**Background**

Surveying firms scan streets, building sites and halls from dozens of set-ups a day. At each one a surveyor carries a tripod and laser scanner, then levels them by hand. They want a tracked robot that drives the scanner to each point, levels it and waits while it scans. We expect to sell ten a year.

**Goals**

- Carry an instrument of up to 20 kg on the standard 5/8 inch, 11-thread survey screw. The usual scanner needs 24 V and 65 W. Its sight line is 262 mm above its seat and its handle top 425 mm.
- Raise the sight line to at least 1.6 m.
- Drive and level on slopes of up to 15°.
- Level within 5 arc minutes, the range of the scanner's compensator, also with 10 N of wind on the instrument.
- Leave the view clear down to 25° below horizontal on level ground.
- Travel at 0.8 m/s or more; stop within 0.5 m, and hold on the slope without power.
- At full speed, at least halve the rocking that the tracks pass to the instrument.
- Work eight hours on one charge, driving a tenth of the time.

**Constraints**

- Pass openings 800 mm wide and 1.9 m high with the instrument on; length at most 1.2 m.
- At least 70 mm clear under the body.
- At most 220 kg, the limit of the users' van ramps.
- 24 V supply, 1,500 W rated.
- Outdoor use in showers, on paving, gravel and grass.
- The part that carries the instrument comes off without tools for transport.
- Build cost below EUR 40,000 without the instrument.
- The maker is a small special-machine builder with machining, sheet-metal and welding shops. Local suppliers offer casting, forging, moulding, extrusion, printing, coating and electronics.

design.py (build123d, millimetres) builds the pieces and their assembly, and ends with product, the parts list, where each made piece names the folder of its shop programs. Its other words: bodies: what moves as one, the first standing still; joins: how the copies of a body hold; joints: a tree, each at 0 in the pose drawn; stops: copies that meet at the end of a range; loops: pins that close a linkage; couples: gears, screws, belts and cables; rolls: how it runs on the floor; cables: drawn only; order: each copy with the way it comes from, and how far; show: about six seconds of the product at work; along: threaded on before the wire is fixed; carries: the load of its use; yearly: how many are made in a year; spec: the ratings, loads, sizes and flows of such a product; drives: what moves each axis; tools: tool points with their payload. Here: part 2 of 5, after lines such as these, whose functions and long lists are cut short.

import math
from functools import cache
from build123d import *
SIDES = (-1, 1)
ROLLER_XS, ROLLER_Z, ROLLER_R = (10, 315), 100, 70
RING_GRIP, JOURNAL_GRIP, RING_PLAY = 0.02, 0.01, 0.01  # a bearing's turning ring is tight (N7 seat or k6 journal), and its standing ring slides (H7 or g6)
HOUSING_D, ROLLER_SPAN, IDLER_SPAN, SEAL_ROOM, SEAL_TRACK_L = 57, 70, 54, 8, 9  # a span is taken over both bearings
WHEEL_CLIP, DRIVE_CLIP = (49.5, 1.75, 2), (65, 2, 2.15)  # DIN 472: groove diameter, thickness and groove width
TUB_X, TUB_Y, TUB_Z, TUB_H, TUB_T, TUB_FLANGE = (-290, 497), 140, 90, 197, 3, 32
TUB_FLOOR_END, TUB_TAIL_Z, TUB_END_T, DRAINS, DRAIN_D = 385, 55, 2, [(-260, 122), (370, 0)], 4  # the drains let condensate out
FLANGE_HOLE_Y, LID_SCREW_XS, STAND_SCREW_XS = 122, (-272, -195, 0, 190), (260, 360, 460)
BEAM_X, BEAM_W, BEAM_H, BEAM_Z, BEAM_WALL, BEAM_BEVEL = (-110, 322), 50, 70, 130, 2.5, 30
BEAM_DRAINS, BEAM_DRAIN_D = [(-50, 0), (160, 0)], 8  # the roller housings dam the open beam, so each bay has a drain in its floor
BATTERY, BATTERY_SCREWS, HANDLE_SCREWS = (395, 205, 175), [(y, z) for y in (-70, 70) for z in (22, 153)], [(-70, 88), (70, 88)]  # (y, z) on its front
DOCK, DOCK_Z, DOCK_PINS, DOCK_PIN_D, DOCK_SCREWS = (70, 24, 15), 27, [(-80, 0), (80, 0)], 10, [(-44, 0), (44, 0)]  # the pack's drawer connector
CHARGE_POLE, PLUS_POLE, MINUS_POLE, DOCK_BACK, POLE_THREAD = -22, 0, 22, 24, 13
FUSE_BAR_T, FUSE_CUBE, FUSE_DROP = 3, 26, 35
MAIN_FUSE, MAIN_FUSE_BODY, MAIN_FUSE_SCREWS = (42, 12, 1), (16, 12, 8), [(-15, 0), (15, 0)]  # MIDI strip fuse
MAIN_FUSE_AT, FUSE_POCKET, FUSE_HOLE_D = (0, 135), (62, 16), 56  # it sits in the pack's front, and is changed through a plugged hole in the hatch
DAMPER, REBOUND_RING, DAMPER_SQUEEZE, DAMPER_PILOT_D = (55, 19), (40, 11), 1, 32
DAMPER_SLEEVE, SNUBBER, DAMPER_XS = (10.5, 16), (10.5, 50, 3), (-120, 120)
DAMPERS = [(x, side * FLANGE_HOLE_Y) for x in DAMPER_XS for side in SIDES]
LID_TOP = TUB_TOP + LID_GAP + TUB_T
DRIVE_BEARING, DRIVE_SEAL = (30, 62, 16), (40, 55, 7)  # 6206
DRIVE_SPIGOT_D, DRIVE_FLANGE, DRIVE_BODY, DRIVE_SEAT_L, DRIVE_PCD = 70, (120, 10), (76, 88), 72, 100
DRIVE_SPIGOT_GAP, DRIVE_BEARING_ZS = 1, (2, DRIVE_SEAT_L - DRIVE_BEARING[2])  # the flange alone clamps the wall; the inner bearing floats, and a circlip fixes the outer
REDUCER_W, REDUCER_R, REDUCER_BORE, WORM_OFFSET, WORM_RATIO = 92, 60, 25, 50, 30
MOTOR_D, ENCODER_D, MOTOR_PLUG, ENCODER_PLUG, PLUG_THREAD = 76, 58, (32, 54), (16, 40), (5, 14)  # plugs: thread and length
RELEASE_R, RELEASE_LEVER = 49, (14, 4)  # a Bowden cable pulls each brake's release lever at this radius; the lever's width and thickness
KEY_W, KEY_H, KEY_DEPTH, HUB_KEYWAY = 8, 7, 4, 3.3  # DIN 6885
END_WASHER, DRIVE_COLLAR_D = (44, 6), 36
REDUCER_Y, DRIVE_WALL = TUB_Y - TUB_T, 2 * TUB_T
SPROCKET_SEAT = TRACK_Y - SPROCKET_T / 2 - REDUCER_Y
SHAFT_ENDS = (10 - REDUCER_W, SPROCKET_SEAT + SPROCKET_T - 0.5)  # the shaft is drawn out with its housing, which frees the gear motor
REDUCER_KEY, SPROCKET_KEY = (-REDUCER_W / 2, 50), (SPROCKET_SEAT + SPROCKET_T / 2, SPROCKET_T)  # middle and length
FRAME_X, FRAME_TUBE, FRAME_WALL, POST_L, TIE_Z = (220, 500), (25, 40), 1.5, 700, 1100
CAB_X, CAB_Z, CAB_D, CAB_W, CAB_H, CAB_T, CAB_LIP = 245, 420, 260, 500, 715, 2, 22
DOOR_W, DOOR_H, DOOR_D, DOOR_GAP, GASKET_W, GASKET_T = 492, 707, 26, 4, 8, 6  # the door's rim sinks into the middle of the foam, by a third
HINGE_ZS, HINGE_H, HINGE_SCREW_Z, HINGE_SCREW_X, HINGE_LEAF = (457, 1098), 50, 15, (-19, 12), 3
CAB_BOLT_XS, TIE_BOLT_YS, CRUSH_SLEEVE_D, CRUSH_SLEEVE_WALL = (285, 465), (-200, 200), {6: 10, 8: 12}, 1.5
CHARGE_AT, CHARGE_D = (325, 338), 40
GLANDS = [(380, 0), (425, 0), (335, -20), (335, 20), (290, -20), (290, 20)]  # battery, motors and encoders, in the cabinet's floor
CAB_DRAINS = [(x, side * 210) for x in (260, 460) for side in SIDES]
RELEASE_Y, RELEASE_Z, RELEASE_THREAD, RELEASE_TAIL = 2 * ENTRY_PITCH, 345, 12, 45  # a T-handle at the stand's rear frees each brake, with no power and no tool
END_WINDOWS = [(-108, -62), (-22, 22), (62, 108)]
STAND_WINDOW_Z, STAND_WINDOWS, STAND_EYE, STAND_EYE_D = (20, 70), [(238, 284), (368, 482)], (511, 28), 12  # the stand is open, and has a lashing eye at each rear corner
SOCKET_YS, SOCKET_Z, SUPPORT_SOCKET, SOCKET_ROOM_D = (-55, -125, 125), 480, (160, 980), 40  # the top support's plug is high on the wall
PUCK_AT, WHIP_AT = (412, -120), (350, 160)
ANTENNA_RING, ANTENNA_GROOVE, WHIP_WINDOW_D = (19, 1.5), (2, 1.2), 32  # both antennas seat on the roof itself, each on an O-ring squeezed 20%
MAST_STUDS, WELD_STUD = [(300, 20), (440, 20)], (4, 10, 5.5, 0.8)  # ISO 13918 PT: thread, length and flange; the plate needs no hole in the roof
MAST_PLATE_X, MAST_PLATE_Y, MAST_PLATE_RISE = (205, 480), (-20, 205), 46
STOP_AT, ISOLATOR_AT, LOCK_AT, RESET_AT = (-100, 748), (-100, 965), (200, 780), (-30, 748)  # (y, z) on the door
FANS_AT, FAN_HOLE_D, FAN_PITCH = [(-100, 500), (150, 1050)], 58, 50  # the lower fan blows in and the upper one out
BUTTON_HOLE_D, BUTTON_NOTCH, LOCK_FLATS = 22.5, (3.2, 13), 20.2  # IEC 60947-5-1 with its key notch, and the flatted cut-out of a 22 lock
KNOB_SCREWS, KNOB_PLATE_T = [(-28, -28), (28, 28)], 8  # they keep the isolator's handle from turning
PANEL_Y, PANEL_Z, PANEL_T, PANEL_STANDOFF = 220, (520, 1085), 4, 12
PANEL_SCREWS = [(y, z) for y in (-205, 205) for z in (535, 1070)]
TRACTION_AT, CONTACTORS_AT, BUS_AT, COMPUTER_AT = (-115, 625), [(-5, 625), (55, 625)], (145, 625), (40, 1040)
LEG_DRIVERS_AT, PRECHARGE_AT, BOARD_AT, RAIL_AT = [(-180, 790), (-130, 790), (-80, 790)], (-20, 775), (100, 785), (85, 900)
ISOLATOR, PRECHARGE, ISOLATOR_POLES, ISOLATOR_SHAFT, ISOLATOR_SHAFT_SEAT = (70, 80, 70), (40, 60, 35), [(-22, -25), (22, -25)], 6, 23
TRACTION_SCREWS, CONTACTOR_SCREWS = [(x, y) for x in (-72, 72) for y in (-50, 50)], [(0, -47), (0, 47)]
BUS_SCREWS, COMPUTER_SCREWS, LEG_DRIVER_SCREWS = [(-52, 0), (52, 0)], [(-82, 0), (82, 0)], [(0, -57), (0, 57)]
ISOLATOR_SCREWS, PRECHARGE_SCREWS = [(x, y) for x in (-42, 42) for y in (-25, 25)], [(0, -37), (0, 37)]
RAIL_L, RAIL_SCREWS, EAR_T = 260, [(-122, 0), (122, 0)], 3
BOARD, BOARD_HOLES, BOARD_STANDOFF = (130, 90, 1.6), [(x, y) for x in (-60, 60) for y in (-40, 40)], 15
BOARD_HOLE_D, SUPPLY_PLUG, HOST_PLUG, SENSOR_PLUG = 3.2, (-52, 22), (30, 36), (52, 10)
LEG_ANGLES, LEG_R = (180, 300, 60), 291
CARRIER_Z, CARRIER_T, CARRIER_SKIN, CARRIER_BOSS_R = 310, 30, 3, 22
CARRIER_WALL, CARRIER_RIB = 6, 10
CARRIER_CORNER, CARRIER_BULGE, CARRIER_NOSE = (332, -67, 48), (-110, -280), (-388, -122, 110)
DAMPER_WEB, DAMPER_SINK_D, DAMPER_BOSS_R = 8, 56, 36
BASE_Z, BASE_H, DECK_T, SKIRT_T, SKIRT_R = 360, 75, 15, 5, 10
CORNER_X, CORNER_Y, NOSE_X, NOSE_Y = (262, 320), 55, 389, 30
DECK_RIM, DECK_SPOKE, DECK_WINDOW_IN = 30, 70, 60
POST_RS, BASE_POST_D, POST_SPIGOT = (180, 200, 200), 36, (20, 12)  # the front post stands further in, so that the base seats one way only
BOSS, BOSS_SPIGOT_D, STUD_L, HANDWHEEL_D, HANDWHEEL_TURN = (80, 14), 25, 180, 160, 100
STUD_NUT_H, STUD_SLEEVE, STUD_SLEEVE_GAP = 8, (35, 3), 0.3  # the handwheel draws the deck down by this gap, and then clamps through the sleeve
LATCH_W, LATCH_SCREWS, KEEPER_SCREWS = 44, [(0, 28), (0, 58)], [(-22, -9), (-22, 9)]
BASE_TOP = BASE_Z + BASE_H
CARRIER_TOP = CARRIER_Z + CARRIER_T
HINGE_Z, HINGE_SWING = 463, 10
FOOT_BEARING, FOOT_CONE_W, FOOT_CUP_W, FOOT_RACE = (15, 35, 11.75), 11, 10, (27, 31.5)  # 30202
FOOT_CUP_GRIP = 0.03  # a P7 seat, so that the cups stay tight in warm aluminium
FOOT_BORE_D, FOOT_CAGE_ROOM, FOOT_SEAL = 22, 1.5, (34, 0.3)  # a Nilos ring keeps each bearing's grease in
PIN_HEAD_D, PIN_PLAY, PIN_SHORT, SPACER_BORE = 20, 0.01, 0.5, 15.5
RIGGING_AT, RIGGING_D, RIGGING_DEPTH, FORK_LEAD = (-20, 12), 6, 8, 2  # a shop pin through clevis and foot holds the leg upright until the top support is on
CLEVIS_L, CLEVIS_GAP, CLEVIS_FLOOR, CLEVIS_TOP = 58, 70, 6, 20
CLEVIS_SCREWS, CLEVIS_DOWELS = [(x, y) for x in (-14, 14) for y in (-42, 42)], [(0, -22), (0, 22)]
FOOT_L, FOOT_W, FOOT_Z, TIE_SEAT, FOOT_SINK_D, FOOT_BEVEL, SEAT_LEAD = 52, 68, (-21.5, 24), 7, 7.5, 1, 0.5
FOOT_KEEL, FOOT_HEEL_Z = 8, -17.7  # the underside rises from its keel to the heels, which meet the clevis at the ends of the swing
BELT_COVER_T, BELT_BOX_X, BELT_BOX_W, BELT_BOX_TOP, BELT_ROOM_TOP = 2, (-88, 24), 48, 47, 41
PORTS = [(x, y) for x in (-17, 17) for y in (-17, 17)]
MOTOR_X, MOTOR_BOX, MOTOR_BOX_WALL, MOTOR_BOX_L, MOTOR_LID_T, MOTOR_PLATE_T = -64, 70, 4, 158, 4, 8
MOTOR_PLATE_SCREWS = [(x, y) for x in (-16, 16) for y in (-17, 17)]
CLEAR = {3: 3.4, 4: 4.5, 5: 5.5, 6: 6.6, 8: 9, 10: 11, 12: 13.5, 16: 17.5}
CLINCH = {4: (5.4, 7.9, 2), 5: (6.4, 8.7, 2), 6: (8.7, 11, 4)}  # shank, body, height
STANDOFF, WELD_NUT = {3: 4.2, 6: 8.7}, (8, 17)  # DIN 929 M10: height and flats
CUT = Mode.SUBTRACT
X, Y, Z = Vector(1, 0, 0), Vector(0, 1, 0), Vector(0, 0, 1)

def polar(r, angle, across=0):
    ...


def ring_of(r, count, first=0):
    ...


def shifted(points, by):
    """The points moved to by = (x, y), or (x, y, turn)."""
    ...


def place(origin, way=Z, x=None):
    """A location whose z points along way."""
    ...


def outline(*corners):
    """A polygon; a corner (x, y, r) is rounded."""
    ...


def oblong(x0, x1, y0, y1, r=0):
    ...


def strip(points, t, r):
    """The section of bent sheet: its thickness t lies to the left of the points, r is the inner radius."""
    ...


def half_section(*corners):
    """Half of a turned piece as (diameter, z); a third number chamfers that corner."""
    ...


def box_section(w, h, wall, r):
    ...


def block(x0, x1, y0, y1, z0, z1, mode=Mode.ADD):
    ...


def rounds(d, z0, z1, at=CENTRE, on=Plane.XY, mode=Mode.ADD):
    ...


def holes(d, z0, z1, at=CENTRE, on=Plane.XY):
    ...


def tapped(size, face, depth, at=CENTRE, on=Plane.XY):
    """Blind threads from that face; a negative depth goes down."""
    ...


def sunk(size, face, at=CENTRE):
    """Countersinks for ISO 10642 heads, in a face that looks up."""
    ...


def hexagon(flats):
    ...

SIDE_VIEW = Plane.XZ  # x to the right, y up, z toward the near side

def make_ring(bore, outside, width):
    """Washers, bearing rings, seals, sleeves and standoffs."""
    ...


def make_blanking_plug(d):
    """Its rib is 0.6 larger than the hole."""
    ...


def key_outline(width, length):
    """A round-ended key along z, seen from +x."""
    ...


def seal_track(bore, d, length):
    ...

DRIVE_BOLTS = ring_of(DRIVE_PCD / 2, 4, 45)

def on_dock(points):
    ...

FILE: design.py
BEAM_COPES, BEAM_COPE_D = [(x, ROLLER_Z - BEAM_Z) for x in ROLLER_XS], HOUSING_D + 0.2


@cache
def make_track_beam():
    lean = BEAM_H / 2 * math.tan(math.radians(BEAM_BEVEL))
    with BuildPart() as beam:
        extrude(Plane.YZ.offset(BEAM_X[0]) * box_section(BEAM_W, BEAM_H, BEAM_WALL, 2 * BEAM_WALL), BEAM_X[1] + lean - BEAM_X[0])
        end = outline((BEAM_X[1] - lean, BEAM_H / 2), (BEAM_X[1] + lean, -BEAM_H / 2), (BEAM_X[1] + lean, BEAM_H / 2))
        extrude(SIDE_VIEW * end, BEAM_W, both=True, mode=CUT)
        holes(BEAM_COPE_D, -BEAM_W, BEAM_W, BEAM_COPES, SIDE_VIEW)
        holes(BEAM_DRAIN_D, -BEAM_H / 2, BEAM_WALL - BEAM_H / 2, BEAM_DRAINS)
    return beam.part


BATTERY_THREAD, DOCK_FLANGE_T = 16, 4
FUSE_SEAT, FUSE_TERMINALS = FUSE_POCKET[1] - BATTERY[0], shifted(MAIN_FUSE_SCREWS, MAIN_FUSE_AT)
DOCK_POLES = [(y, 0) for y in (CHARGE_POLE, PLUS_POLE, MINUS_POLE)]


@cache
def make_battery():
    """Its origin is the foot of its back, from which two tapered pins stand out; its contacts lie deep in a recess, and its fuse in a pocket in its front."""
    (length, width, high), (w, h, deep) = BATTERY, DOCK
    with BuildPart() as pack:
        extrude(oblong(-length, 0, -width / 2, width / 2, 8), high)
        extrude(Pos(0, 0, high) * oblong(12 - length, -12, 12 - width / 2, width / 2 - 12, 6), -2, mode=CUT)
        block(-deep - 1, 0, -w / 2 - 0.3, w / 2 + 0.3, DOCK_Z - h / 2 - 0.3, DOCK_Z + h / 2 + 0.3, CUT)
        block(-2, 0, -w / 2 - 16, w / 2 + 16, DOCK_Z - h / 2 - 6, DOCK_Z + h / 2 + 6, CUT)
        rounds(8, -deep - 1, -5, on_dock(DOCK_POLES), Plane.YZ)
        for y, z in on_dock(DOCK_PINS):
            revolve(place((0, y, z), X) * half_section((0, 0), (DOCK_PIN_D, 0), (DOCK_PIN_D, 18), (3, 28), (0, 28)), Axis((0, y, z), X))
        holes(6, -length, BATTERY_THREAD - length, BATTERY_SCREWS + HANDLE_SCREWS, Plane.YZ)
        holes(FUSE_POCKET[0], -length, FUSE_SEAT, [MAIN_FUSE_AT], Plane.YZ)
        holes(5, FUSE_SEAT, FUSE_SEAT + BATTERY_THREAD, FUSE_TERMINALS, Plane.YZ)
    return pack.part


@cache
def make_battery_socket():
    """Its flange lies on z = 0, and its floating nose reaches through the stop."""
    w, h, deep = DOCK
    with BuildPart() as socket:
        extrude(Pos(0, 0, -TUB_T - deep) * oblong(-w / 2, w / 2, -h / 2, h / 2, 3), TUB_T + deep + DOCK_BACK)
        chamfer(socket.faces().sort_by(Axis.Z)[0].edges(), 1.5)
        extrude(oblong(-w / 2 - 15, w / 2 + 15, -h / 2 - 5, h / 2 + 5, 3), DOCK_FLANGE_T)
        holes(8, -TUB_T - deep, -TUB_T, DOCK_POLES)
        holes(CLEAR[4], 0, DOCK_FLANGE_T, DOCK_SCREWS)
    return socket.part


@cache
def make_main_fuse():
    """It bridges the pack's two fuse terminals."""
    with BuildPart() as fuse:
        for length, w, high in (MAIN_FUSE, MAIN_FUSE_BODY):
            extrude(oblong(-length / 2, length / 2, -w / 2, w / 2), high)
        holes(CLEAR[5], 0, MAIN_FUSE[2], MAIN_FUSE_SCREWS)
    return fuse.part


@cache
def make_pole_fuse():
    """A bar that is bolted on a pole, with the fuse under a cap."""
    half = FUSE_CUBE / 2
    with BuildPart() as holder:
        extrude(oblong(-10, 10, -10, FUSE_DROP, 3), FUSE_BAR_T)
        extrude(oblong(-half, half, FUSE_DROP - half, FUSE_DROP + half, 3), FUSE_CUBE)
        holes(CLEAR[8], 0, FUSE_BAR_T)
    return holder.part


@cache
def make_damper():
    """The load ring, with the pilot that centres the carrier plate."""
    (d, high), bore = DAMPER, DAMPER_SLEEVE[1]
    top = high + DAMPER_WEB - 2 * DAMPER_SQUEEZE
    with BuildPart() as damper:
        revolve(half_section((bore, 0), (d, 0, 1), (d, high, 1), (DAMPER_PILOT_D, high), (DAMPER_PILOT_D, top, 1), (bore, top)), Axis.Z)
    return damper.part


def make_damper_cap():
    """It keeps rain out of the mount's counterbore."""
    return make_blanking_plug(DAMPER_SINK_D)


# ======== Track drive
@cache
def make_drive_housing():
    flange, end, bore, seat = DRIVE_WALL + DRIVE_FLANGE[1], DRIVE_BODY[1], DRIVE_BEARING[1] + RING_PLAY, DRIVE_BEARING_ZS[1]
    with BuildPart() as housing:
        revolve(half_section((bore, DRIVE_SPIGOT_GAP, 1), (DRIVE_SPIGOT_D, DRIVE_SPIGOT_GAP, 0.5), (DRIVE_SPIGOT_D, DRIVE_WALL), (DRIVE_FLANGE[0], DRIVE_WALL), (DRIVE_FLANGE[0], flange, 1),
                             (DRIVE_BODY[0], flange), (DRIVE_BODY[0], end, 1.5), (DRIVE_SEAL[1], end, 1), (DRIVE_SEAL[1], DRIVE_SEAT_L), (bore, DRIVE_SEAT_L)), Axis.Z)
        holes(DRIVE_CLIP[0], seat - DRIVE_CLIP[2], seat)
        holes(CLEAR[10], DRIVE_WALL, flange, DRIVE_BOLTS)
    return housing.part


SHAFT_THREAD, SHAFT_COLLAR = 28, (DRIVE_BEARING_ZS[0] + DRIVE_BEARING[2], DRIVE_BEARING_ZS[1])
SHAFT_KEYWAYS = [(REDUCER_BORE, *REDUCER_KEY), (DRIVE_BEARING[0], SPROCKET_KEY[0] + KEY_W / 2, SPROCKET_KEY[1] + KEY_W)]  # diameter, middle, length


@cache
def make_drive_shaft():
    d, (low, high), (inner, outer) = DRIVE_BEARING[0] + JOURNAL_GRIP, SHAFT_COLLAR, SHAFT_ENDS
    with BuildPart() as shaft:
        revolve(half_section((0, inner), (REDUCER_BORE - 0.04, inner, 1), (REDUCER_BORE - 0.04, 0), (d, 0, 0.8), (d, low), (DRIVE_COLLAR_D, low), (DRIVE_COLLAR_D, high),
                             (d, high), (d, DRIVE_SEAT_L), (d - 0.05, DRIVE_SEAT_L + 1), (d - 0.05, outer, 1), (0, outer)), Axis.Z)
        tapped(12, outer, -SHAFT_THREAD)
        for seat, middle, length in SHAFT_KEYWAYS:
            extrude(Pos(seat / 2 - KEY_DEPTH, 0, middle) * key_outline(KEY_W, length), KEY_H, mode=CUT)
    return shaft.part


@cache
def make_seal_sleeve():
    return seal_track(DRIVE_BEARING[0], DRIVE_SEAL[0], SPROCKET_SEAT - DRIVE_SEAT_L)


@cache
def make_end_washer():
    d, t = END_WASHER
    with BuildPart() as washer:
        revolve(half_section((CLEAR[12], 0), (d, 0), (d, t, 2), (CLEAR[12], t)), Axis.Z)
    return washer.part


# The gear motor lies as seen from the side: z is the output's axis, and the motor points to -x
WORM_PLANE = Plane((0, WORM_OFFSET, 0), x_dir=Y, z_dir=-X)
MOTOR_STACK = (80, 195, 235, 260)  # where motor, brake and encoder begin and end
MOTOR_SOCKET, ENCODER_SOCKET = (place((-d / 2, 0, z), -X) for d, z in ((MOTOR_D, 165), (ENCODER_D, 246)))  # they look down


def drive_socket(d, at):
    """A threaded socket with its key."""
    rounds(d, -4, PLUG_THREAD[1], on=Plane(at))
    holes(d - 5, 4, PLUG_THREAD[1], on=Plane(at))
    rounds(2, 4, PLUG_THREAD[1], [(d / 2 - 2.7, 0)], Plane(at))


@cache
def make_drive_plug(d, length):
    """Circular plug with a keyway and a coupling nut."""
    start, end = PLUG_THREAD
    with BuildPart() as plug:
        revolve(half_section((0, start), (d - 5.2, start), (d - 5.2, end), (d, end), (d, start), (d + 5, start), (d + 5, 24, 1), (d, 24), (d, length - 8), (d - 6, length), (0, length)), Axis.Z)
        holes(2.4, start, end, [(d / 2 - 2.7, 0)])
    return plug.part


@cache
def make_reducer_case():
    half = REDUCER_W / 2
    with BuildPart() as case:
        revolve(half_section((0, -half), (2 * REDUCER_R, -half, 2), (2 * REDUCER_R, half, 2), (0, half)), Axis.Z)
        rounds(64, -62, 70, on=WORM_PLANE)
        rounds(MOTOR_D, 70, MOTOR_STACK[0], on=WORM_PLANE)
        holes(86, -15, 15)
        holes(40.1, -half, half)
        holes(30, -35, 35, on=WORM_PLANE)
        holes(15.1, -52, MOTOR_STACK[0], on=WORM_PLANE)
        for side in SIDES:
            holes(52, side * half, side * (half - 2))
            holes(10, side * half, side * (half - 21), DRIVE_BOLTS)
    return case.part


@cache
def make_worm_wheel():
    with BuildPart() as wheel:
        rounds(40, 0.5 - REDUCER_W / 2, REDUCER_W / 2 - 0.5)
        rounds(77, -14.9, 14.9)
        holes(REDUCER_BORE, -REDUCER_W, REDUCER_W)
        block(0, REDUCER_BORE / 2 + HUB_KEYWAY, -KEY_W / 2, KEY_W / 2, -REDUCER_W, REDUCER_W, CUT)
    return wheel.part


@cache
def make_track_rotor():
    """Worm, shaft, magnet rotor and brake disc."""
    with BuildPart() as rotor:
        rounds(15, -51, MOTOR_STACK[3] - 6)
        rounds(22, -34.9, 34.9)
        rounds(42, MOTOR_STACK[0] + 20, MOTOR_STACK[1] - 20)
        rounds(56, MOTOR_STACK[1] + 5, MOTOR_STACK[1] + 11)
    return rotor.part


@cache
def make_track_stator():
    start, end = MOTOR_STACK[:2]
    with BuildPart() as stator:
        rounds(MOTOR_D, start, end)
        drive_socket(MOTOR_PLUG[0], MOTOR_SOCKET)
        holes(43, start + 12, end - 12)
        holes(15.1, start, end)
    return stator.part


@cache
def make_track_brake():
    (start, end), (w, t) = MOTOR_STACK[1:3], RELEASE_LEVER
    with BuildPart() as brake:
        rounds(72, start, end)
        for z in (start, (start + end) / 2):
            extrude(Pos(0, 0, z) * oblong(0, RELEASE_R + w / 2, -w / 2, w / 2, 3), t)
        rounds(2, start, (start + end) / 2, [(RELEASE_R, 0)])
        holes(58, start + 4.8, start + 11.2)
        holes(16, start, end)
    return brake.part


@cache
def make_track_encoder():
    start, end = MOTOR_STACK[2:]
    with BuildPart() as encoder:
        revolve(half_section((15.2, start), (ENCODER_D, start), (ENCODER_D, end, 3), (0, end), (0, end - 5), (15.2, end - 5)), Axis.Z)
        drive_socket(ENCODER_PLUG[0], ENCODER_SOCKET)
    return encoder.part


# ======== Stand and frame under the cabinet
STAND_H = CAB_Z - FRAME_TUBE[1] - LID_TOP
FRAME_MID, FRAME_L = sum(FRAME_X) / 2, FRAME_X[1] - FRAME_X[0]
FRAME_Y, FRAME_Z = (CAB_W - FRAME_TUBE[0]) / 2, CAB_Z - FRAME_TUBE[1] / 2
CROSS_L, TUBE_CORNER = CAB_W - 2 * FRAME_TUBE[0], 2 * FRAME_WALL
CAB_BOLTS = [(x, side * FRAME_Y) for x in CAB_BOLT_XS for side in SIDES]
FRAME_SIDE_HOLES, TIE_HOLES = [(x - FRAME_MID, 0) for x in CAB_BOLT_XS], [(y, 0) for y in TIE_BOLT_YS]


def stand_lug():
    tip = STAND_EYE[0] - FRAME_MID + STAND_EYE_D
    return outline((FRAME_L / 2, 4 * TUB_T), (tip, 4 * TUB_T, 8), (tip, STAND_EYE[1] + 6, 12), (FRAME_L / 2, STAND_H - 10))


def stand_side(windows):
    """The near side."""
    with BuildPart() as side:
        extrude(Plane.YZ * strip([(0, STAND_H), (0, 0), (TUB_FLANGE, 0)], TUB_T, TUB_T), FRAME_L / 2, both=True)
        extrude(SIDE_VIEW * stand_lug(), -TUB_T)
        holes(STAND_EYE_D, -TUB_T, 0, shifted([STAND_EYE], (-FRAME_MID, 0)), SIDE_VIEW)
        for x0, x1 in windows:
            extrude(SIDE_VIEW * oblong(x0 - FRAME_MID, x1 - FRAME_MID, *STAND_WINDOW_Z, 12), -TUB_T, mode=CUT)
        holes(CLEAR[6], 0, TUB_T, [(x - FRAME_MID, TUB_Y - FLANGE_HOLE_Y) for x in STAND_SCREW_XS])
    return side.part


@cache
def make_socket_side():
    with BuildPart() as side:
        add(stand_side(STAND_WINDOWS))
        holes(CHARGE_D + 0.5, -TUB_T, 0, [(CHARGE_AT[0] - FRAME_MID, CHARGE_AT[1] - LID_TOP)], SIDE_VIEW)
    return side.part


@cache
def make_stand_side():
    (front, _), (rib, rear) = STAND_WINDOWS
    with BuildPart() as side:
        add(stand_side([(front, rib - 20), (rib, rear)]))
        mirror(about=Plane.XZ, mode=Mode.REPLACE)
    return side.part


@cache
def make_stand_end():
    """Rain runs off the lid under it. Both ends are alike; the rear one carries the brake releases."""
    wide = TUB_Y - TUB_T
    half = [(wide - 4, TUB_T), (wide, TUB_T + 4), (wide, STAND_H)]
    with BuildPart() as plate:
        extrude(outline(*half, *[(-x, y) for x, y in half[::-1]]), TUB_T)
        for window in END_WINDOWS:
            extrude(oblong(*window, *STAND_WINDOW_Z, 12), TUB_T, mode=CUT)
        holes(RELEASE_THREAD + 0.5, 0, TUB_T, [(side * RELEASE_Y, RELEASE_Z - LID_TOP) for side in SIDES])
    return plate.part


RELEASE_THREAD_L = 14


@cache
def make_brake_release():
    """Pulled and turned a quarter, it stays out."""
    with BuildPart() as release:
        rounds(9, -RELEASE_TAIL, 0)
        rounds(RELEASE_THREAD, -RELEASE_THREAD_L, 0)
        extrude(hexagon(17), 4)
        rounds(7, 4, 24)
        extrude(Pos(0, 0, 24) * oblong(-28, 28, -7, 7, 5), 10)
    return release.part


@cache
def make_frame_side():
    with BuildPart() as tube:
        extrude(Plane.YZ * box_section(*FRAME_TUBE, FRAME_WALL, TUBE_CORNER), FRAME_L / 2, both=True)
        holes(CLEAR[8], -FRAME_TUBE[1], FRAME_TUBE[1], FRAME_SIDE_HOLES)
        holes(CRUSH_SLEEVE_D[8] + 0.2, -FRAME_TUBE[1], 0, FRAME_SIDE_HOLES)
    return tube.part


@cache
def make_frame_cross():
    with BuildPart() as tube:
        extrude(Plane.YZ * box_section(*FRAME_TUBE, FRAME_WALL, TUBE_CORNER), CROSS_L / 2, both=True)
    return tube.part


@cache
def make_frame_post():
    with BuildPart() as tube:
        extrude(box_section(FRAME_TUBE[0], FRAME_TUBE[0], FRAME_WALL, TUBE_CORNER), POST_L)
    return tube.part


@cache
def make_frame_tie():
    with BuildPart() as tube:
        extrude(Plane.YZ * box_section(FRAME_TUBE[0], FRAME_TUBE[0], FRAME_WALL, TUBE_CORNER), CROSS_L / 2, both=True)
        holes(CLEAR[6], -FRAME_TUBE[0], FRAME_TUBE[0], TIE_HOLES)
        holes(CRUSH_SLEEVE_D[6] + 0.2, -FRAME_TUBE[0], 0, TIE_HOLES)
    return tube.part


def crush_sleeve(size, tube):
    """It lets a bolt clamp through a frame tube."""
    return make_ring(CRUSH_SLEEVE_D[size] - 2 * CRUSH_SLEEVE_WALL, CRUSH_SLEEVE_D[size], tube - FRAME_WALL)


def make_cabinet_sleeve():
    return crush_sleeve(8, FRAME_TUBE[1])


def make_tie_sleeve():
    return crush_sleeve(6, FRAME_TUBE[0])


@cache
def make_tube_plug(w, h):
    with BuildPart() as plug:
        extrude(oblong(-w / 2, w / 2, -h / 2, h / 2, TUBE_CORNER), 3)
        extrude(box_section(w - 2 * FRAME_WALL, h - 2 * FRAME_WALL, 1, TUBE_CORNER - FRAME_WALL), -10)
    return plug.part


# ======== Cabinet. The shell's origin is the middle of the foot of the wall that faces the legs
CAB_FRONT = CAB_X + CAB_D
DOOR_X, DOOR_Z = CAB_FRONT + DOOR_GAP + DOOR_D, CAB_Z + CAB_H / 2
DOOR_HINGE = (CAB_FRONT + DOOR_GAP / 2, -CAB_W / 2 - HINGE_LEAF)
HINGE_SCREW_ZS = [z + side * HINGE_SCREW_Z for z in HINGE_ZS for side in SIDES]
FAN_SCREWS = ring_of(FAN_PITCH / math.sqrt(2), 4, 45)
PANEL_X = CAB_X + PANEL_STANDOFF + PANEL_T
SOCKETS_AT = [(y, SOCKET_Z) for y in SOCKET_YS] + [SUPPORT_SOCKET]


@cache
def make_cabinet_shell():
    half, lip = CAB_W / 2, CAB_W / 2 - CAB_LIP
    on_wall = lambda points: shifted(points, (0, -CAB_Z))
    with BuildPart() as shell:
        extrude(strip([(CAB_D, lip), (CAB_D, half), (0, half), (0, -half), (CAB_D, -half), (CAB_D, -lip)], CAB_T, CAB_T), CAB_H)
        holes(STANDOFF[6], 0, CAB_T, on_wall(PANEL_SCREWS), Plane.YZ)
        holes(CLEAR[6], 0, CAB_T, on_wall([(y, TIE_Z) for y in TIE_BOLT_YS]), Plane.YZ)
        holes(20.5, 0, CAB_T, on_wall(SOCKETS_AT), Plane.YZ)
        holes(CLINCH[4][0], half - CAB_T, half, on_wall([(DOOR_HINGE[0] + HINGE_SCREW_X[0] - CAB_X, z) for z in HINGE_SCREW_ZS]), SIDE_VIEW)
    return shell.part


def cabinet_end():
    """Floor or roof: a plate inside the shell, with a lip for the door's gasket. The seam runs all round, and fills the lip's reliefs."""
    inner, root, lip = CAB_W / 2 - CAB_T - 0.1, CAB_D - 3 * CAB_T, CAB_W / 2 - CAB_LIP - 0.3
    with BuildPart() as plate:
        extrude(oblong(CAB_T + 0.1, CAB_D - CAB_T - 0.1, -inner, inner, CAB_T), CAB_T)
        block(root, CAB_D, -lip - CAB_T, lip + CAB_T, 0, CAB_T, CUT)
        extrude(SIDE_VIEW * strip([(root, 0), (CAB_D, 0), (CAB_D, CAB_LIP)], CAB_T, CAB_T), lip, both=True)
    return plate.part


@cache
def make_cabinet_floor():
    with BuildPart() as floor:
        add(cabinet_end())
        holes(CLEAR[8], 0, CAB_T, shifted(CAB_BOLTS, (-CAB_X, 0)))
        holes(20.5, 0, CAB_T, shifted(GLANDS, (-CAB_X, 0)))
        holes(DRAIN_D, 0, CAB_T, shifted(CAB_DRAINS, (-CAB_X, 0)))
    return floor.part


@cache
def make_cabinet_roof():
    """It lies lip up, as the floor does."""
    flipped = lambda points: [(x - CAB_X, -y) for x, y in points]
    with BuildPart() as roof:
        add(cabinet_end())
        holes(16.5, 0, CAB_T, flipped([PUCK_AT, WHIP_AT]))
    return roof.part


def flatted(d, flats):
    with BuildSketch() as sketch:
        Circle(d / 2)
        Rectangle(flats, 2 * d, mode=Mode.INTERSECT)
    return sketch.sketch

@cache
def make_door():
    """Its rim is closed all round; the corners are welded shut and dressed before it is coated"""
    w, h, bend = DOOR_W / 2, DOOR_H / 2, 2 * CAB_T
    on_door = lambda points: shifted(points, (0, -DOOR_Z))
    rim = lambda half: strip([(half, -DOOR_D), (half, 0), (-half, 0), (-half, -DOOR_D)], CAB_T, CAB_T)
    with BuildPart() as door:
        extrude(Plane.XZ * rim(w), h - bend - 1, both=True)
        extrude(Plane.YZ * rim(h), w - bend - 1, both=True)
        for side in SIDES:
            block(side * w, side * (w - CAB_T), -h, h, -DOOR_D, -bend - CAB_T)
            block(CAB_T + 0.3 - w, w - CAB_T - 0.3, side * h, side * (h - CAB_T), -DOOR_D, -bend - CAB_T)
        with BuildSketch():
            with Locations(*on_door([STOP_AT, RESET_AT])):
                Circle(BUTTON_HOLE_D / 2)
                Rectangle(*BUTTON_NOTCH, align=(Align.CENTER, Align.MIN))
            with Locations(*on_door([LOCK_AT])):
                add(flatted(BUTTON_HOLE_D, LOCK_FLATS))
        extrude(amount=-CAB_T, mode=CUT)
        holes(BUTTON_HOLE_D, -CAB_T, 0, on_door([ISOLATOR_AT]))
        holes(CLINCH[4][0], -CAB_T, 0, on_door(shifted(KNOB_SCREWS, ISOLATOR_AT)))
        holes(FAN_HOLE_D, -CAB_T, 0, on_door(FANS_AT))
        holes(CLEAR[4], -CAB_T, 0, on_door([p for fan in FANS_AT for p in shifted(FAN_SCREWS, fan)]))
        holes(CLINCH[4][0], -w, CAB_T - w, [(z - DOOR_Z, DOOR_HINGE[0] + HINGE_SCREW_X[1] - DOOR_X) for z in HINGE_SCREW_ZS], Plane.YZ)
    return door.part


@cache
def make_door_gasket():
    w, h = ((size - CAB_T + GASKET_W) / 2 for size in (DOOR_W, DOOR_H))
    with BuildPart() as gasket:
        extrude(oblong(-w, w, -h, h, 3), GASKET_T)
        extrude(oblong(GASKET_W - w, w - GASKET_W, GASKET_W - h, h - GASKET_W, 3), GASKET_T, mode=CUT)
    return gasket.part


@cache
def make_hinge_leaf(side):
    """side -1: the cabinet's leaf, whose two knuckles hold the riveted pin; 1: the door's, caught between them. The pin is the z axis."""
    half, middle, thick = HINGE_H / 2, HINGE_H / 5, HINGE_LEAF + (side > 0) * (CAB_W - DOOR_W) / 2
    screws = [(HINGE_SCREW_X[side > 0], k * HINGE_SCREW_Z) for k in SIDES]
    with BuildPart() as leaf:
        block(side * 4.3, screws[0][0] + side * 8, 0, thick, -half, half)
        for ends in [(-middle, middle)] if side > 0 else [(k * (middle + 0.1), k * half) for k in SIDES]:
            block(0, side * 5, 0, HINGE_LEAF, *ends)
            rounds(8, *ends)
        rounds(4 + 0.1 * (side > 0), -half, half, mode=CUT if side > 0 else Mode.ADD)
        holes(CLEAR[4], -thick, 0, screws, SIDE_VIEW)
        with Locations(*[SIDE_VIEW.location * Pos(x, z, -2.24) for x, z in screws]):
            Cone(0, 4.48, 4.48, mode=CUT)
    return leaf.part


@cache
def make_mast_plate():
    (x0, x1), (y0, y1) = MAST_PLATE_X, MAST_PLATE_Y
    with BuildPart() as plate:
        extrude(Plane.YZ.offset(x0 - CAB_X) * strip([(y0, 0), (y1, 0), (y1 + MAST_PLATE_RISE, MAST_PLATE_RISE)], CAB_T, CAB_T), x1 - x0)
        extrude(outline((x0 - CAB_X, y0), (10, y0), (x0 - CAB_X, y1 - 40)), CAB_T, mode=CUT)
        fillet([e for e in plate.edges().filter_by(GeomType.LINE) if abs(e.length - CAB_T) < 0.001], 10)
        holes(WHIP_WINDOW_D, 0, CAB_T, shifted([WHIP_AT], (-CAB_X, 0)))
        holes(WELD_STUD[2] + 0.5, 0, CAB_T, shifted(MAST_STUDS, (-CAB_X, 0)))
    return plate.part


def antenna_groove():
    middle, (w, deep) = sum(ANTENNA_RING), ANTENNA_GROOVE
    revolve(half_section((middle - w, 0), (middle + w, 0), (middle + w, deep), (middle - w, deep)), Axis.Z, mode=CUT)


# Panel parts stand on z = 0, their thread toward -z
@cache
def make_puck_antenna():
    with BuildPart() as puck:
        revolve(Plane.XZ * outline((0, -12), (8, -12), (8, 0), (46, 0), (46, 25, 8), (22, 32, 40), (0, 32)), Axis.Z)
        antenna_groove()
    return puck.part


@cache
def make_whip_antenna():
    with BuildPart() as whip:
        revolve(half_section((0, -12), (16, -12), (16, 0), (26, 0), (22, 10), (8, 18), (8, 40, 2), (0, 40)), Axis.Z)
        antenna_groove()
    return whip.part


def key_lug():
    """It sits in the door's notch, and keeps a button from turning."""
    block(0.1 - BUTTON_NOTCH[0] / 2, BUTTON_NOTCH[0] / 2 - 0.1, 0, BUTTON_NOTCH[1] - 0.3, 0.2 - CAB_T, 0)


@cache
def make_stop_button():
    with BuildPart() as button:
        revolve(Plane.XZ * outline((0, -14), (11, -14), (11, 0), (15, 0), (15, 12), (12, 12), (12, 16), (20, 19), (20, 37, 8), (0, 38)), Axis.Z)
        key_lug()
    return button.part


@cache
def make_reset_button():
    with BuildPart() as button:
        revolve(half_section((0, -14), (22, -14), (22, 0), (29, 0), (29, 4, 1), (23, 4), (23, 3), (0, 3)), Axis.Z)
        key_lug()
    return button.part


@cache
def make_isolator_knob():
    """As the door shuts, its funnel and slot take the square shaft of the isolator on the back plate."""
    half = ISOLATOR_SHAFT / 2
    with BuildPart() as knob:
        rounds(22, -14, 0)
        with Locations((0, 0, -11)):
            Cone(9, 3, 6, mode=CUT)
        block(-half - 2.5, half + 2.5, -half - 0.2, half + 0.2, -14, 0, CUT)
        extrude(oblong(-36, 36, -36, 36, 6), KNOB_PLATE_T)
        rounds(54, KNOB_PLATE_T, 16)
        extrude(Pos(0, 0, 16) * oblong(-7, 7, -30, 30, 5), 20)
        holes(CLEAR[4], 0, KNOB_PLATE_T, KNOB_SCREWS)
        sunk(4, KNOB_PLATE_T, KNOB_SCREWS)
    return knob.part


@cache
def make_switch_block(w, h, deep):
    """The contacts behind the door, with the ring nut that holds the knob."""
    with BuildPart() as contacts:
        rounds(32, 0, 10)
        extrude(Pos(0, 0, 10) * oblong(-w / 2, w / 2, -h / 2, h / 2, 3), deep - 10)
        holes(22, 0, 14)
    return contacts.part


LOCK_CAM_Z = CAB_FRONT - CAB_T - DOOR_X


@cache
def make_lock_housing():
    with BuildPart() as housing:
        revolve(half_section((12.1, LOCK_CAM_Z + 0.2), (22, LOCK_CAM_Z + 0.2), (22, 0), (28, 0), (28, 5, 1.5), (16.2, 5), (16.2, 0), (12.1, 0)), Axis.Z)
        for side in SIDES:
            block(side * (LOCK_FLATS / 2 - 0.1), side * 12, -12, 12, LOCK_CAM_Z, 0, CUT)
    return housing.part


@cache
def make_lock_spindle():
    with BuildPart() as spindle:
        rounds(12, LOCK_CAM_Z, 0.1)
        rounds(16, 0.1, 4)
        block(-1, 1, -8, 8, 1.5, 4, CUT)
        block(-4, 4, -4, 4, LOCK_CAM_Z - 3.5, LOCK_CAM_Z)
        holes(5, LOCK_CAM_Z - 3.5, LOCK_CAM_Z + 10)
    return spindle.part


@cache
def make_lock_cam():
    """Its ramps draw the door onto the gasket."""
    with BuildPart() as cam:
        extrude(oblong(-10, 38, -10, 10, 6), -4)
        block(-4.05, 4.05, -4.05, 4.05, -4, 0, CUT)
        for side in SIDES:
            extrude(Plane.YZ.offset(12) * outline((side * 3, 0), (side * 10, 0), (side * 10, -2.8)), 26, dir=X, mode=CUT)
    return cam.part


GRILLE_SEAT, FAN_T = 11, 25


@cache
def make_fan_grille():
    with BuildPart() as grille:
        extrude(oblong(-37, 37, -37, 37, 5), 15)
        holes(FAN_HOLE_D, 0, 11)
        for y in (-16, -8, 0, 8, 16):
            block(-19, 19, y - 2, y + 2, 11, 15, CUT)
        holes(CLEAR[4], 0, 15, FAN_SCREWS)
        holes(8.5, GRILLE_SEAT, 15, FAN_SCREWS)
    return grille.part


@cache
def make_fan():
    with BuildPart() as fan:
        extrude(oblong(-30, 30, -30, 30, 4), FAN_T)
        holes(57, 0, FAN_T)
        rounds(26, 2, FAN_T)
        with Locations((0, 0, 11)), PolarLocations(19, 7):
            Box(16, 1.5, 18, rotation=(40, 0, 0))
        block(-29, 29, -2, 2, FAN_T - 3, FAN_T)
        block(-2, 2, -29, 29, FAN_T - 3, FAN_T)
        holes(CLEAR[4], 0, FAN_T, FAN_SCREWS)
    return fan.part


CLIP_RISE = 8


@cache
def make_cable_clip():
    """Two leads run through it along y."""
    with BuildPart() as clip:
        extrude(oblong(-14, 14, -12, 12, 3), 2)
        block(-9, 9, -5, 5, 2, CLIP_RISE + 5)
        block(-6.5, 6.5, -5, 5, CLIP_RISE - 3, CLIP_RISE + 3, CUT)
    return clip.part


@cache
def make_charge_socket():
    with BuildPart() as socket:
        revolve(half_section((0, -25), (CHARGE_D, -25), (CHARGE_D, 0), (72, 0), (72, 5, 2), (52, 5), (52, 13, 2), (0, 13)), Axis.Z)
        block(-17, 17, -6, 6, 13, 17)
    return socket.part


@cache
def make_cable_socket():
    with BuildPart() as socket:
        revolve(half_section((0, -14), (20, -14), (20, 0), (28, 0), (28, 3), (23, 3), (23, 14), (16, 14), (16, 4), (0, 4)), Axis.Z)
        block(6.5, 8.5, -1, 1, 4, 14)
    return socket.part


@cache
def make_cable_plug():
    """M23 circular plug with a keyway and a coupling nut."""
    with BuildPart() as plug:
        revolve(half_section((0, 5), (15.8, 5), (15.8, 14), (23, 14), (23, 5), (27, 5), (27, 24, 1), (22, 24), (22, 40), (15, 48), (0, 48)), Axis.Z)
        block(6.3, 8, -1.2, 1.2, 5, 14, CUT)
    return plug.part


# ======== Back plate and electrics
PANEL_UNITS = [(TRACTION_AT, TRACTION_SCREWS), (BUS_AT, BUS_SCREWS), (COMPUTER_AT, COMPUTER_SCREWS), (ISOLATOR_AT, ISOLATOR_SCREWS), (PRECHARGE_AT, PRECHARGE_SCREWS),
               *[(at, CONTACTOR_SCREWS) for at in CONTACTORS_AT], *[(at, LEG_DRIVER_SCREWS) for at in LEG_DRIVERS_AT]]
PANEL_TAPS = [p for at, screws in PANEL_UNITS for p in shifted(screws, at)]
RAIL_TAPS, BOARD_POSTS = shifted(RAIL_SCREWS, RAIL_AT), shifted(BOARD_HOLES, BOARD_AT)
PANEL_MID = sum(PANEL_Z) / 2


def on_back_plate(points):
    return shifted(points, (0, -PANEL_MID))


@cache
def make_back_plate():
    with BuildPart() as plate:
        extrude(oblong(-PANEL_Y, PANEL_Y, PANEL_Z[0] - PANEL_MID, PANEL_Z[1] - PANEL_MID, 6), -PANEL_T)
        holes(CLEAR[6], -PANEL_T, 0, on_back_plate(PANEL_SCREWS))
        holes(SOCKET_ROOM_D, -PANEL_T, 0, on_back_plate([SUPPORT_SOCKET]))
        holes(4, -PANEL_T, 0, on_back_plate(PANEL_TAPS + RAIL_TAPS))
        holes(STANDOFF[3], -PANEL_T, 0, on_back_plate(BOARD_POSTS))
    return plate.part


def make_flanged_unit(size, screws, fins=0):
    """A cased electric unit on a foot plate with ears."""
    w, h, deep = size
    x, y = max(w / 2, max(p[0] for p in screws) + 6), max(h / 2, max(p[1] for p in screws) + 6)
    with BuildPart() as unit:
        extrude(oblong(-x, x, -y, y, 3), EAR_T)
        extrude(oblong(-w / 2, w / 2, -h / 2, h / 2, 3), deep)
        for k in range(fins):
            middle = (k + 1) * w / (fins + 1) - w / 2
            block(middle - 2.5, middle + 2.5, -h / 2, h / 2, deep - 8, deep, CUT)
        holes(CLEAR[4], 0, EAR_T, screws)
    return unit.part


@cache
def make_isolator():
    half, front = ISOLATOR_SHAFT / 2, ISOLATOR[2]
    with BuildPart() as isolator:
        add(make_flanged_unit(ISOLATOR, ISOLATOR_SCREWS))
        block(-half, half, -half, half, ISOLATOR_SHAFT_SEAT, front, CUT)
        holes(8, front - POLE_THREAD, front, ISOLATOR_POLES[1:])
    return isolator.part


@cache
def make_isolator_shaft():
    """It reaches from the isolator to the handle in the door, so that no battery lead crosses the hinges."""
    half = ISOLATOR_SHAFT / 2
    with BuildPart() as shaft:
        block(-half, half, -half, half, ISOLATOR_SHAFT_SEAT, DOOR_X - PANEL_X - 1)
    return shaft.part


@cache
def make_rail():
    """EN 60715, 35 x 7.5."""
    with BuildPart() as rail:
        half = [(13.5, 0), (13.5, 6.5), (17.5, 6.5), (17.5, 7.5), (12.5, 7.5), (12.5, 1)]
        extrude(Plane.YZ * outline(*half, *[(-y, z) for y, z in half[::-1]]), RAIL_L / 2, both=True)
        holes(CLEAR[4], 0, 1, RAIL_SCREWS)
    return rail.part


def make_rail_unit(size):
    """A module with stepped terminal shoulders and two hooks for the rail."""
    w, h, deep = size
    with BuildPart() as unit:
        half = [(h / 2, 7.5), (h / 2, 0.7 * deep), (h / 4, 0.7 * deep), (h / 4, deep)]
        extrude(Plane.YZ * outline(*half, *[(-y, z) for y, z in half[::-1]]), w / 2, both=True)
        for side in SIDES:
            hook = outline(*[(side * y, z) for y, z in ((17.5, 7.5), (17.5, 6.5), (17, 6.5), (18, 3), (19, 3), (19, 7.5))])
            extrude(Plane.YZ * hook, w / 2 - 2, both=True)
    return unit.part


@cache
def make_levelling_board():
    w, h, t = BOARD
    with BuildPart() as board:
        extrude(oblong(-w / 2, w / 2, -h / 2, h / 2), t)
        holes(BOARD_HOLE_D, 0, t, BOARD_HOLES)
    return board.part


# ======== Carrier plate and levelling base
POSTS = [polar(r, a) for r, a in zip(POST_RS, LEG_ANGLES)]
LATCH_RS = (NOSE_X, CORNER_X[1], CORNER_X[1])
KEEPER_TAPS = [polar(r + x, a, y) for a, r in zip(LEG_ANGLES, LATCH_RS) for x, y in KEEPER_SCREWS]
KEEPER_THREAD, ROUTER_R = 10, 8


def carrier_outline():
    r, ahead, behind = CARRIER_CORNER
    a, b, nose = polar(r, LEG_ANGLES[1], ahead), polar(r, LEG_ANGLES[1], behind), CARRIER_NOSE[:2]
    flip = lambda p: (p[0], -p[1])
    with BuildSketch() as plate:
        with BuildLine():
            ThreePointArc(nose, CARRIER_BULGE, a)
            Polyline(a, b, flip(b), flip(a))
            ThreePointArc(flip(a), flip(CARRIER_BULGE), flip(nose))
            Line(flip(nose), nose)
        make_face()
        fillet(plate.vertices().group_by(Axis.X)[0], CARRIER_NOSE[2])
    return plate.sketch


def sharp_corners(sketch):
    """The corners that a cutter can't reach from inside."""
    ways = lambda v: [edge % k for edge in sketch.edges() for k in (0, 1) if (edge @ k - Vector(v)).length < 0.01]
    return [v for v in sketch.vertices() if Vector.cross(*ways(v)).length > 0.05]


def carrier_pockets():
    """Ribs tie dampers, posts and stud together"""
    with BuildSketch() as pockets:
        add(carrier_outline())
        offset(amount=-CARRIER_WALL)
        with Locations(*[(x, 0) for x in DAMPER_XS]):
            Rectangle(CARRIER_RIB, 800, mode=CUT)
        Rectangle(900, CARRIER_RIB, mode=CUT)
        with Locations(*[(0, side * FLANGE_HOLE_Y) for side in SIDES]):
            Rectangle(DAMPER_XS[1] - DAMPER_XS[0], CARRIER_WALL, mode=CUT)
        with Locations(*POSTS, (0, 0)):
            Circle(CARRIER_BOSS_R, mode=CUT)
        with Locations(*DAMPERS):
            Circle(DAMPER_BOSS_R, mode=CUT)
        for a, r, wide in zip(LEG_ANGLES, LATCH_RS, (140, 320, 320)):
            with Locations(Rot(0, 0, a) * Pos(r, 0)):
                Rectangle(64, wide, mode=CUT)
        fillet(sharp_corners(pockets), ROUTER_R)
    return pockets.sketch


@cache
def make_carrier_plate():
    with BuildPart() as plate:
        extrude(carrier_outline(), CARRIER_T, dir=Z)
        extrude(carrier_pockets(), CARRIER_T - CARRIER_SKIN, dir=Z, mode=CUT)
        holes(DAMPER_PILOT_D, 0, CARRIER_T, DAMPERS)
        holes(DAMPER_SINK_D, DAMPER_WEB, CARRIER_T, DAMPERS)
        holes(POST_SPIGOT[0], 0, CARRIER_T, POSTS)
        holes(16, 0, CARRIER_T)
        tapped(4, CARRIER_T, -KEEPER_THREAD, KEEPER_TAPS)
    return plate.part


CLEVIS_BOLTS = [polar(LEG_R + x, a, y) for a in LEG_ANGLES for x, y in CLEVIS_SCREWS]
CLEVIS_PINS = [polar(LEG_R + x, a, y) for a in LEG_ANGLES for x, y in CLEVIS_DOWELS]
DECK_SIDE = polar(CORNER_X[0], -60, CORNER_Y)[0]
NOSE_LINE = [(CORNER_X[1], -CORNER_Y), (NOSE_X, -NOSE_Y), (NOSE_X, NOSE_Y), (CORNER_X[1], CORNER_Y)]


def deck_outline():
    """It lies inside the skirts."""
    inset = SKIRT_T + 0.05
    root, y, corners = CORNER_X[0] - inset * math.tan(math.radians(15)), CORNER_Y - inset, []
    slope = math.atan2(CORNER_Y - NOSE_Y, NOSE_X - CORNER_X[1])
    for a, r in zip(LEG_ANGLES, LATCH_RS):
        half = [(root, y, SKIRT_R + inset), (r - inset, y)]
        if r == NOSE_X:
            half[1:] = [(CORNER_X[1] - inset * math.tan(slope / 2), y), (r - inset, NOSE_Y + inset * (math.tan(slope) - 1 / math.cos(slope)), SKIRT_R)]
        corners += [(*polar(p[0], a, side * p[1]), *p[2:]) for side in SIDES for p in half[::-side]]
    return outline(*corners)


def deck_windows():
    edge = lambda x: (x - DECK_SPOKE / 2 / math.sin(math.radians(60))) * math.tan(math.radians(60))
    far = DECK_SIDE - DECK_RIM
    window = outline((DECK_WINDOW_IN, -edge(DECK_WINDOW_IN), 15), (far, -edge(far), 15), (far, edge(far), 15), (DECK_WINDOW_IN, edge(DECK_WINDOW_IN), 15))
    with BuildSketch() as windows:
        for a in LEG_ANGLES:
            add(Rot(0, 0, a + 60) * window)
    return windows.sketch


@cache
def make_deck():
    with BuildPart() as deck:
        extrude(deck_outline(), -DECK_T)
        extrude(deck_windows(), -DECK_T, mode=CUT)
        holes(BOSS_SPIGOT_D, -DECK_T, 0)
        holes(CLEAR[10], -DECK_T, 0, POSTS)
        sunk(10, 0, POSTS)
        holes(CLEAR[6], -DECK_T, 0, CLEVIS_BOLTS)
        holes(6, -DECK_T, 0, CLEVIS_PINS)
    return deck.part


def skirt_section():
    """The side that faces +x, from one corner's end to the next."""
    half = [polar(x, 60, -CORNER_Y) for x in CORNER_X]
    return strip([*[(x, -y) for x, y in half[::-1]], *half], SKIRT_T, SKIRT_R)


@cache
def make_skirt():
    with BuildPart() as skirt:
        extrude(skirt_section(), BASE_H)
    return skirt.part


@cache
def make_corner_plate():
    half = CORNER_Y - SKIRT_T
    with BuildPart() as plate:
        extrude(oblong(-half, half, 0, BASE_H), -SKIRT_T)
        holes(4, -SKIRT_T, 0, LATCH_SCREWS)
    return plate.part


@cache
def make_nose():
    back = SKIRT_T * math.sin(math.atan2(CORNER_Y - NOSE_Y, NOSE_X - CORNER_X[1]))
    ends = [Vector(p) + (Vector(q) - Vector(p)).normalized() * (back + 0.3) for p, q in (NOSE_LINE[:2], NOSE_LINE[:1:-1])]
    with BuildPart() as nose:
        extrude(strip([ends[0], *NOSE_LINE[1:3], ends[1]], SKIRT_T, SKIRT_R), BASE_H)
        holes(4, NOSE_X - SKIRT_T, NOSE_X, LATCH_SCREWS, Plane.YZ)
    return nose.part


BASE_POST_L, POST_THREAD = BASE_TOP - DECK_T - CARRIER_TOP, 24


@cache
def make_base_post():
    d, deep = POST_SPIGOT[0] - 0.2, POST_SPIGOT[1]
    with BuildPart() as post:
        revolve(half_section((0, -deep), (d, -deep, 3), (d, 0), (BASE_POST_D, 0, 0.5), (BASE_POST_D, BASE_POST_L, 0.5), (0, BASE_POST_L)), Axis.Z)
        tapped(10, BASE_POST_L, -POST_THREAD)
    return post.part


@cache
def make_centre_boss():
    d, high = BOSS
    with BuildPart() as boss:
        revolve(half_section((CLEAR[16], -DECK_T, 1), (BOSS_SPIGOT_D + 0.05, -DECK_T, 1), (BOSS_SPIGOT_D + 0.05, 0), (d, 0), (d, high, 2), (CLEAR[16], high)), Axis.Z)
    return boss.part


STUD_SLEEVE_L = BASE_POST_L - STUD_SLEEVE_GAP


@cache
def make_stud_sleeve():
    """It stands round the stud's nut, between the same two faces as the posts, so that only their turned lengths set its gap."""
    d, wall = STUD_SLEEVE
    bore = d - 2 * wall
    with BuildPart() as sleeve:
        revolve(half_section((bore, 0, 0.5), (d, 0, 0.5), (d, STUD_SLEEVE_L, 0.5), (bore, STUD_SLEEVE_L, 0.5)), Axis.Z)
    return sleeve.part


@cache
def make_handwheel():
    """DIN 950, dished, with a turning handle."""
    r, rim_z = HANDWHEEL_D / 2 - 9, 50
    with BuildPart() as wheel:
        revolve(half_section((0, 0), (32, 0), (32, 14), (40, 22), (36, 36), (0, 36)), Axis.Z)
        with Locations((0, 0, rim_z)):
            Torus(r, 9)
        for k in range(3):
            extrude(Rot(0, 0, 120 * k) * (SIDE_VIEW * outline((12, 16), (r, rim_z - 5), (r, rim_z + 4), (12, 30))), 6, both=True)
        revolve(Pos(r, 0, rim_z) * half_section((0, 0), (12, 0), (12, 18), (19, 40), (21, 62), (16, 76), (0, 76)), Axis((r, 0, 0), Z))
        holes(16, 0, 40)
    return wheel.part


# Latch and keeper: x = 0 is the corner's face, z = 0 the skirt's lower edge
LATCH_GAP = BASE_Z - CARRIER_TOP


@cache
def make_latch():
    with BuildPart() as latch:
        extrude(SIDE_VIEW * outline((0, 3), (20, 3), (20, 9), (5, 70), (0, 70)), LATCH_W / 2, both=True)
        extrude(SIDE_VIEW * outline((2, 2), (18, 2), (18, 9), (5, 62), (2, 62)), LATCH_W / 2 - 2, both=True, mode=CUT)
        extrude(SIDE_VIEW * outline((2, 20), (2, 14), (8, 14), (8, -10), (-1, -10), (-1, -13), (11, -13), (11, 20)), 14, both=True)
        holes(CLEAR[4], 0, 2, LATCH_SCREWS, Plane.YZ)
        holes(9, 2, 25, LATCH_SCREWS, Plane.YZ)
    return latch.part


@cache
def make_keeper():
    with BuildPart() as keeper:
        extrude(SIDE_VIEW * strip([(-30, -LATCH_GAP), (-9, -LATCH_GAP), (-9, -10), (6, -10)], 3, 1), 16, both=True)
        holes(CLEAR[4], -LATCH_GAP, 3 - LATCH_GAP, KEEPER_SCREWS)
    return keeper.part


# ======== Legs
CLEVIS_Z, CLEVIS_THREAD, PIN_THREAD = BASE_TOP - HINGE_Z, 13, 14
PIN_SET_YS, PIN_TIP = [side * (CORNER_Y + CLEVIS_GAP / 2) / 2 for side in SIDES], CORNER_Y - PIN_SHORT
PIN_SHOULDER = FOOT_W / 2 + FOOT_SEAL[1]
PIN_END = CORNER_Y + 0.3  # head and sleeve stand this far out, so that the washers bear on them and not on the clevis


@cache
def make_clevis():
    gap, top = CLEVIS_GAP / 2, CLEVIS_TOP
    fork = [(gap, CLEVIS_Z + CLEVIS_FLOOR), (gap, top - FORK_LEAD), (gap + FORK_LEAD, top)]
    with BuildPart() as clevis:
        block(-CLEVIS_L / 2, CLEVIS_L / 2, -CORNER_Y, CORNER_Y, CLEVIS_Z, top)
        extrude(Plane.YZ * outline(*fork, *[(-y, z) for y, z in fork[::-1]]), CLEVIS_L, both=True, mode=CUT)
        holes(PIN_HEAD_D, -CORNER_Y, CORNER_Y, on=SIDE_VIEW)
        chamfer([e for e in clevis.edges().filter_by(GeomType.CIRCLE) if abs(e.arc_center.Y) > CORNER_Y - 1], SEAT_LEAD)
        holes(6, -CLEVIS_L / 2, 0, [(y, 0) for y in PIN_SET_YS], Plane.YZ)
        holes(RIGGING_D, -CORNER_Y, -gap, [RIGGING_AT], SIDE_VIEW)
        tapped(6, CLEVIS_Z, CLEVIS_THREAD, CLEVIS_SCREWS)
        holes(6, CLEVIS_Z, CLEVIS_Z + CLEVIS_FLOOR, CLEVIS_DOWELS)
    return clevis.part


@cache
def make_hinge_pin():
    d, head = FOOT_BEARING[0] - PIN_PLAY, PIN_HEAD_D - 2 * PIN_PLAY
    with BuildPart() as pin:
        revolve(half_section((0, -PIN_END), (head, -PIN_END, 0.5), (head, -PIN_SHOULDER, 0.3), (d, -PIN_SHOULDER), (d, PIN_TIP, 1.5), (0, PIN_TIP)), Axis.Z)
        tapped(6, -PIN_END, PIN_THREAD)
        tapped(6, PIN_TIP, -PIN_THREAD)
    return pin.part


@cache
def make_pin_sleeve():
    d, bore = PIN_HEAD_D - 2 * PIN_PLAY, FOOT_BEARING[0]
    with BuildPart() as sleeve:
        revolve(half_section((bore, PIN_SHOULDER, 0.3), (d, PIN_SHOULDER, 0.3), (d, PIN_END, 0.5), (bore, PIN_END, 0.3)), Axis.Z)
    return sleeve.part


SPACER_HALF_L = FOOT_W / 2 - FOOT_CONE_W


@cache
def make_pin_spacer(stock=0):
    """stock: what the lathe leaves on each face for the grinder."""
    bore, half, edge = SPACER_BORE, SPACER_HALF_L + stock, 0.3 + stock
    with BuildPart() as spacer:
        revolve(half_section((bore, -half, edge), (PIN_HEAD_D, -half, edge), (PIN_HEAD_D, half, edge), (bore, half, edge)), Axis.Z)
    return spacer.part


# Cup, cone and seal stand on the floor of the foot's seat
@cache
def make_foot_cup():
    outside = FOOT_BEARING[1]
    with BuildPart() as cup:
        revolve(half_section((FOOT_RACE[0], 0), (outside, 0, 0.5), (outside, FOOT_CUP_W), (FOOT_RACE[1], FOOT_CUP_W)), Axis.Z)
    return cup.part


@cache
def make_foot_cone():
    (bore, _, back), (small, large) = FOOT_BEARING, FOOT_RACE
    rollers = [(small + (large - small) * z / FOOT_CUP_W - 0.01, z) for z in (1, FOOT_CUP_W - 0.5)]
    with BuildPart() as cone:
        revolve(half_section((bore, back - FOOT_CONE_W), (21, back - FOOT_CONE_W), *rollers, (24, FOOT_CUP_W + 0.5), (24, back), (bore, back)), Axis.Z)
    return cone.part


@cache
def make_foot_seal():
    """It is clamped with the cone, and its rim runs on the cup's face."""
    (bore, _, back), (d, t), rim = FOOT_BEARING, FOOT_SEAL, FOOT_CUP_W + 0.02
    with BuildPart() as seal:
        revolve(half_section((bore, back), (d - 2 * t, back), (d - 2 * t, rim), (d, rim), (d, back + t), (bore, back + t)), Axis.Z)
    return seal.part


FOOT_SEAT_D, FOOT_SEAT_Y = FOOT_BEARING[1] - FOOT_CUP_GRIP, FOOT_W / 2 - FOOT_BEARING[2]


def foot_profile():
    half = [(FOOT_KEEL / 2, FOOT_Z[0]), (FOOT_L / 2, FOOT_HEEL_Z), (FOOT_L / 2, FOOT_Z[1])]
    return SIDE_VIEW * outline(*half, *[(-x, z) for x, z in half[::-1]])


@cache
def make_leg_foot():
    with BuildPart() as foot:
        extrude(foot_profile(), FOOT_W / 2, both=True)
        chamfer(foot.faces().filter_by(Axis.Y).edges(), FOOT_BEVEL)
        holes(FOOT_BORE_D, -FOOT_W, FOOT_W, on=SIDE_VIEW)
        for side in SIDES:
            holes(FOOT_SEAT_D, side * FOOT_SEAT_Y, side * FOOT_W, on=SIDE_VIEW)
            holes(FOOT_RACE[0], side * (FOOT_SEAT_Y - FOOT_CAGE_ROOM), side * FOOT_W, on=SIDE_VIEW)
        chamfer([e for e in foot.edges().filter_by(GeomType.CIRCLE) if abs(e.arc_center.Y) > FOOT_W / 2 - 1], SEAT_LEAD)
        holes(RIGGING_D, -FOOT_W / 2, RIGGING_DEPTH - FOOT_W / 2, [RIGGING_AT], SIDE_VIEW)
        holes(CLEAR[4], *FOOT_Z, PORTS)
        holes(FOOT_SINK_D, FOOT_Z[0], TIE_SEAT, PORTS)
    return foot.part


BELT_SET_HOLES = shifted(MOTOR_PLATE_SCREWS, (MOTOR_X, 0))


def belt_box_outline():
    return oblong(*BELT_BOX_X, -BELT_BOX_W / 2, BELT_BOX_W / 2, 3)


def round_both(big_r, small_r):
    """The outline round the screw's and the motor's pulley."""
    angle = math.degrees(math.acos((big_r - small_r) / MOTOR_X))
    big, small = [[Vector(x, 0) + Vector(polar(r, k)) for k in (-angle, tip, angle)] for x, r, tip in ((0, big_r, 0), (MOTOR_X, small_r, 180))]
    with BuildSketch() as sketch:
        with BuildLine():
            ThreePointArc(*big)
            Line(big[2], small[2])
            ThreePointArc(*small[::-1])
            Line(small[0], big[0])
        make_face()
    return sketch.sketch
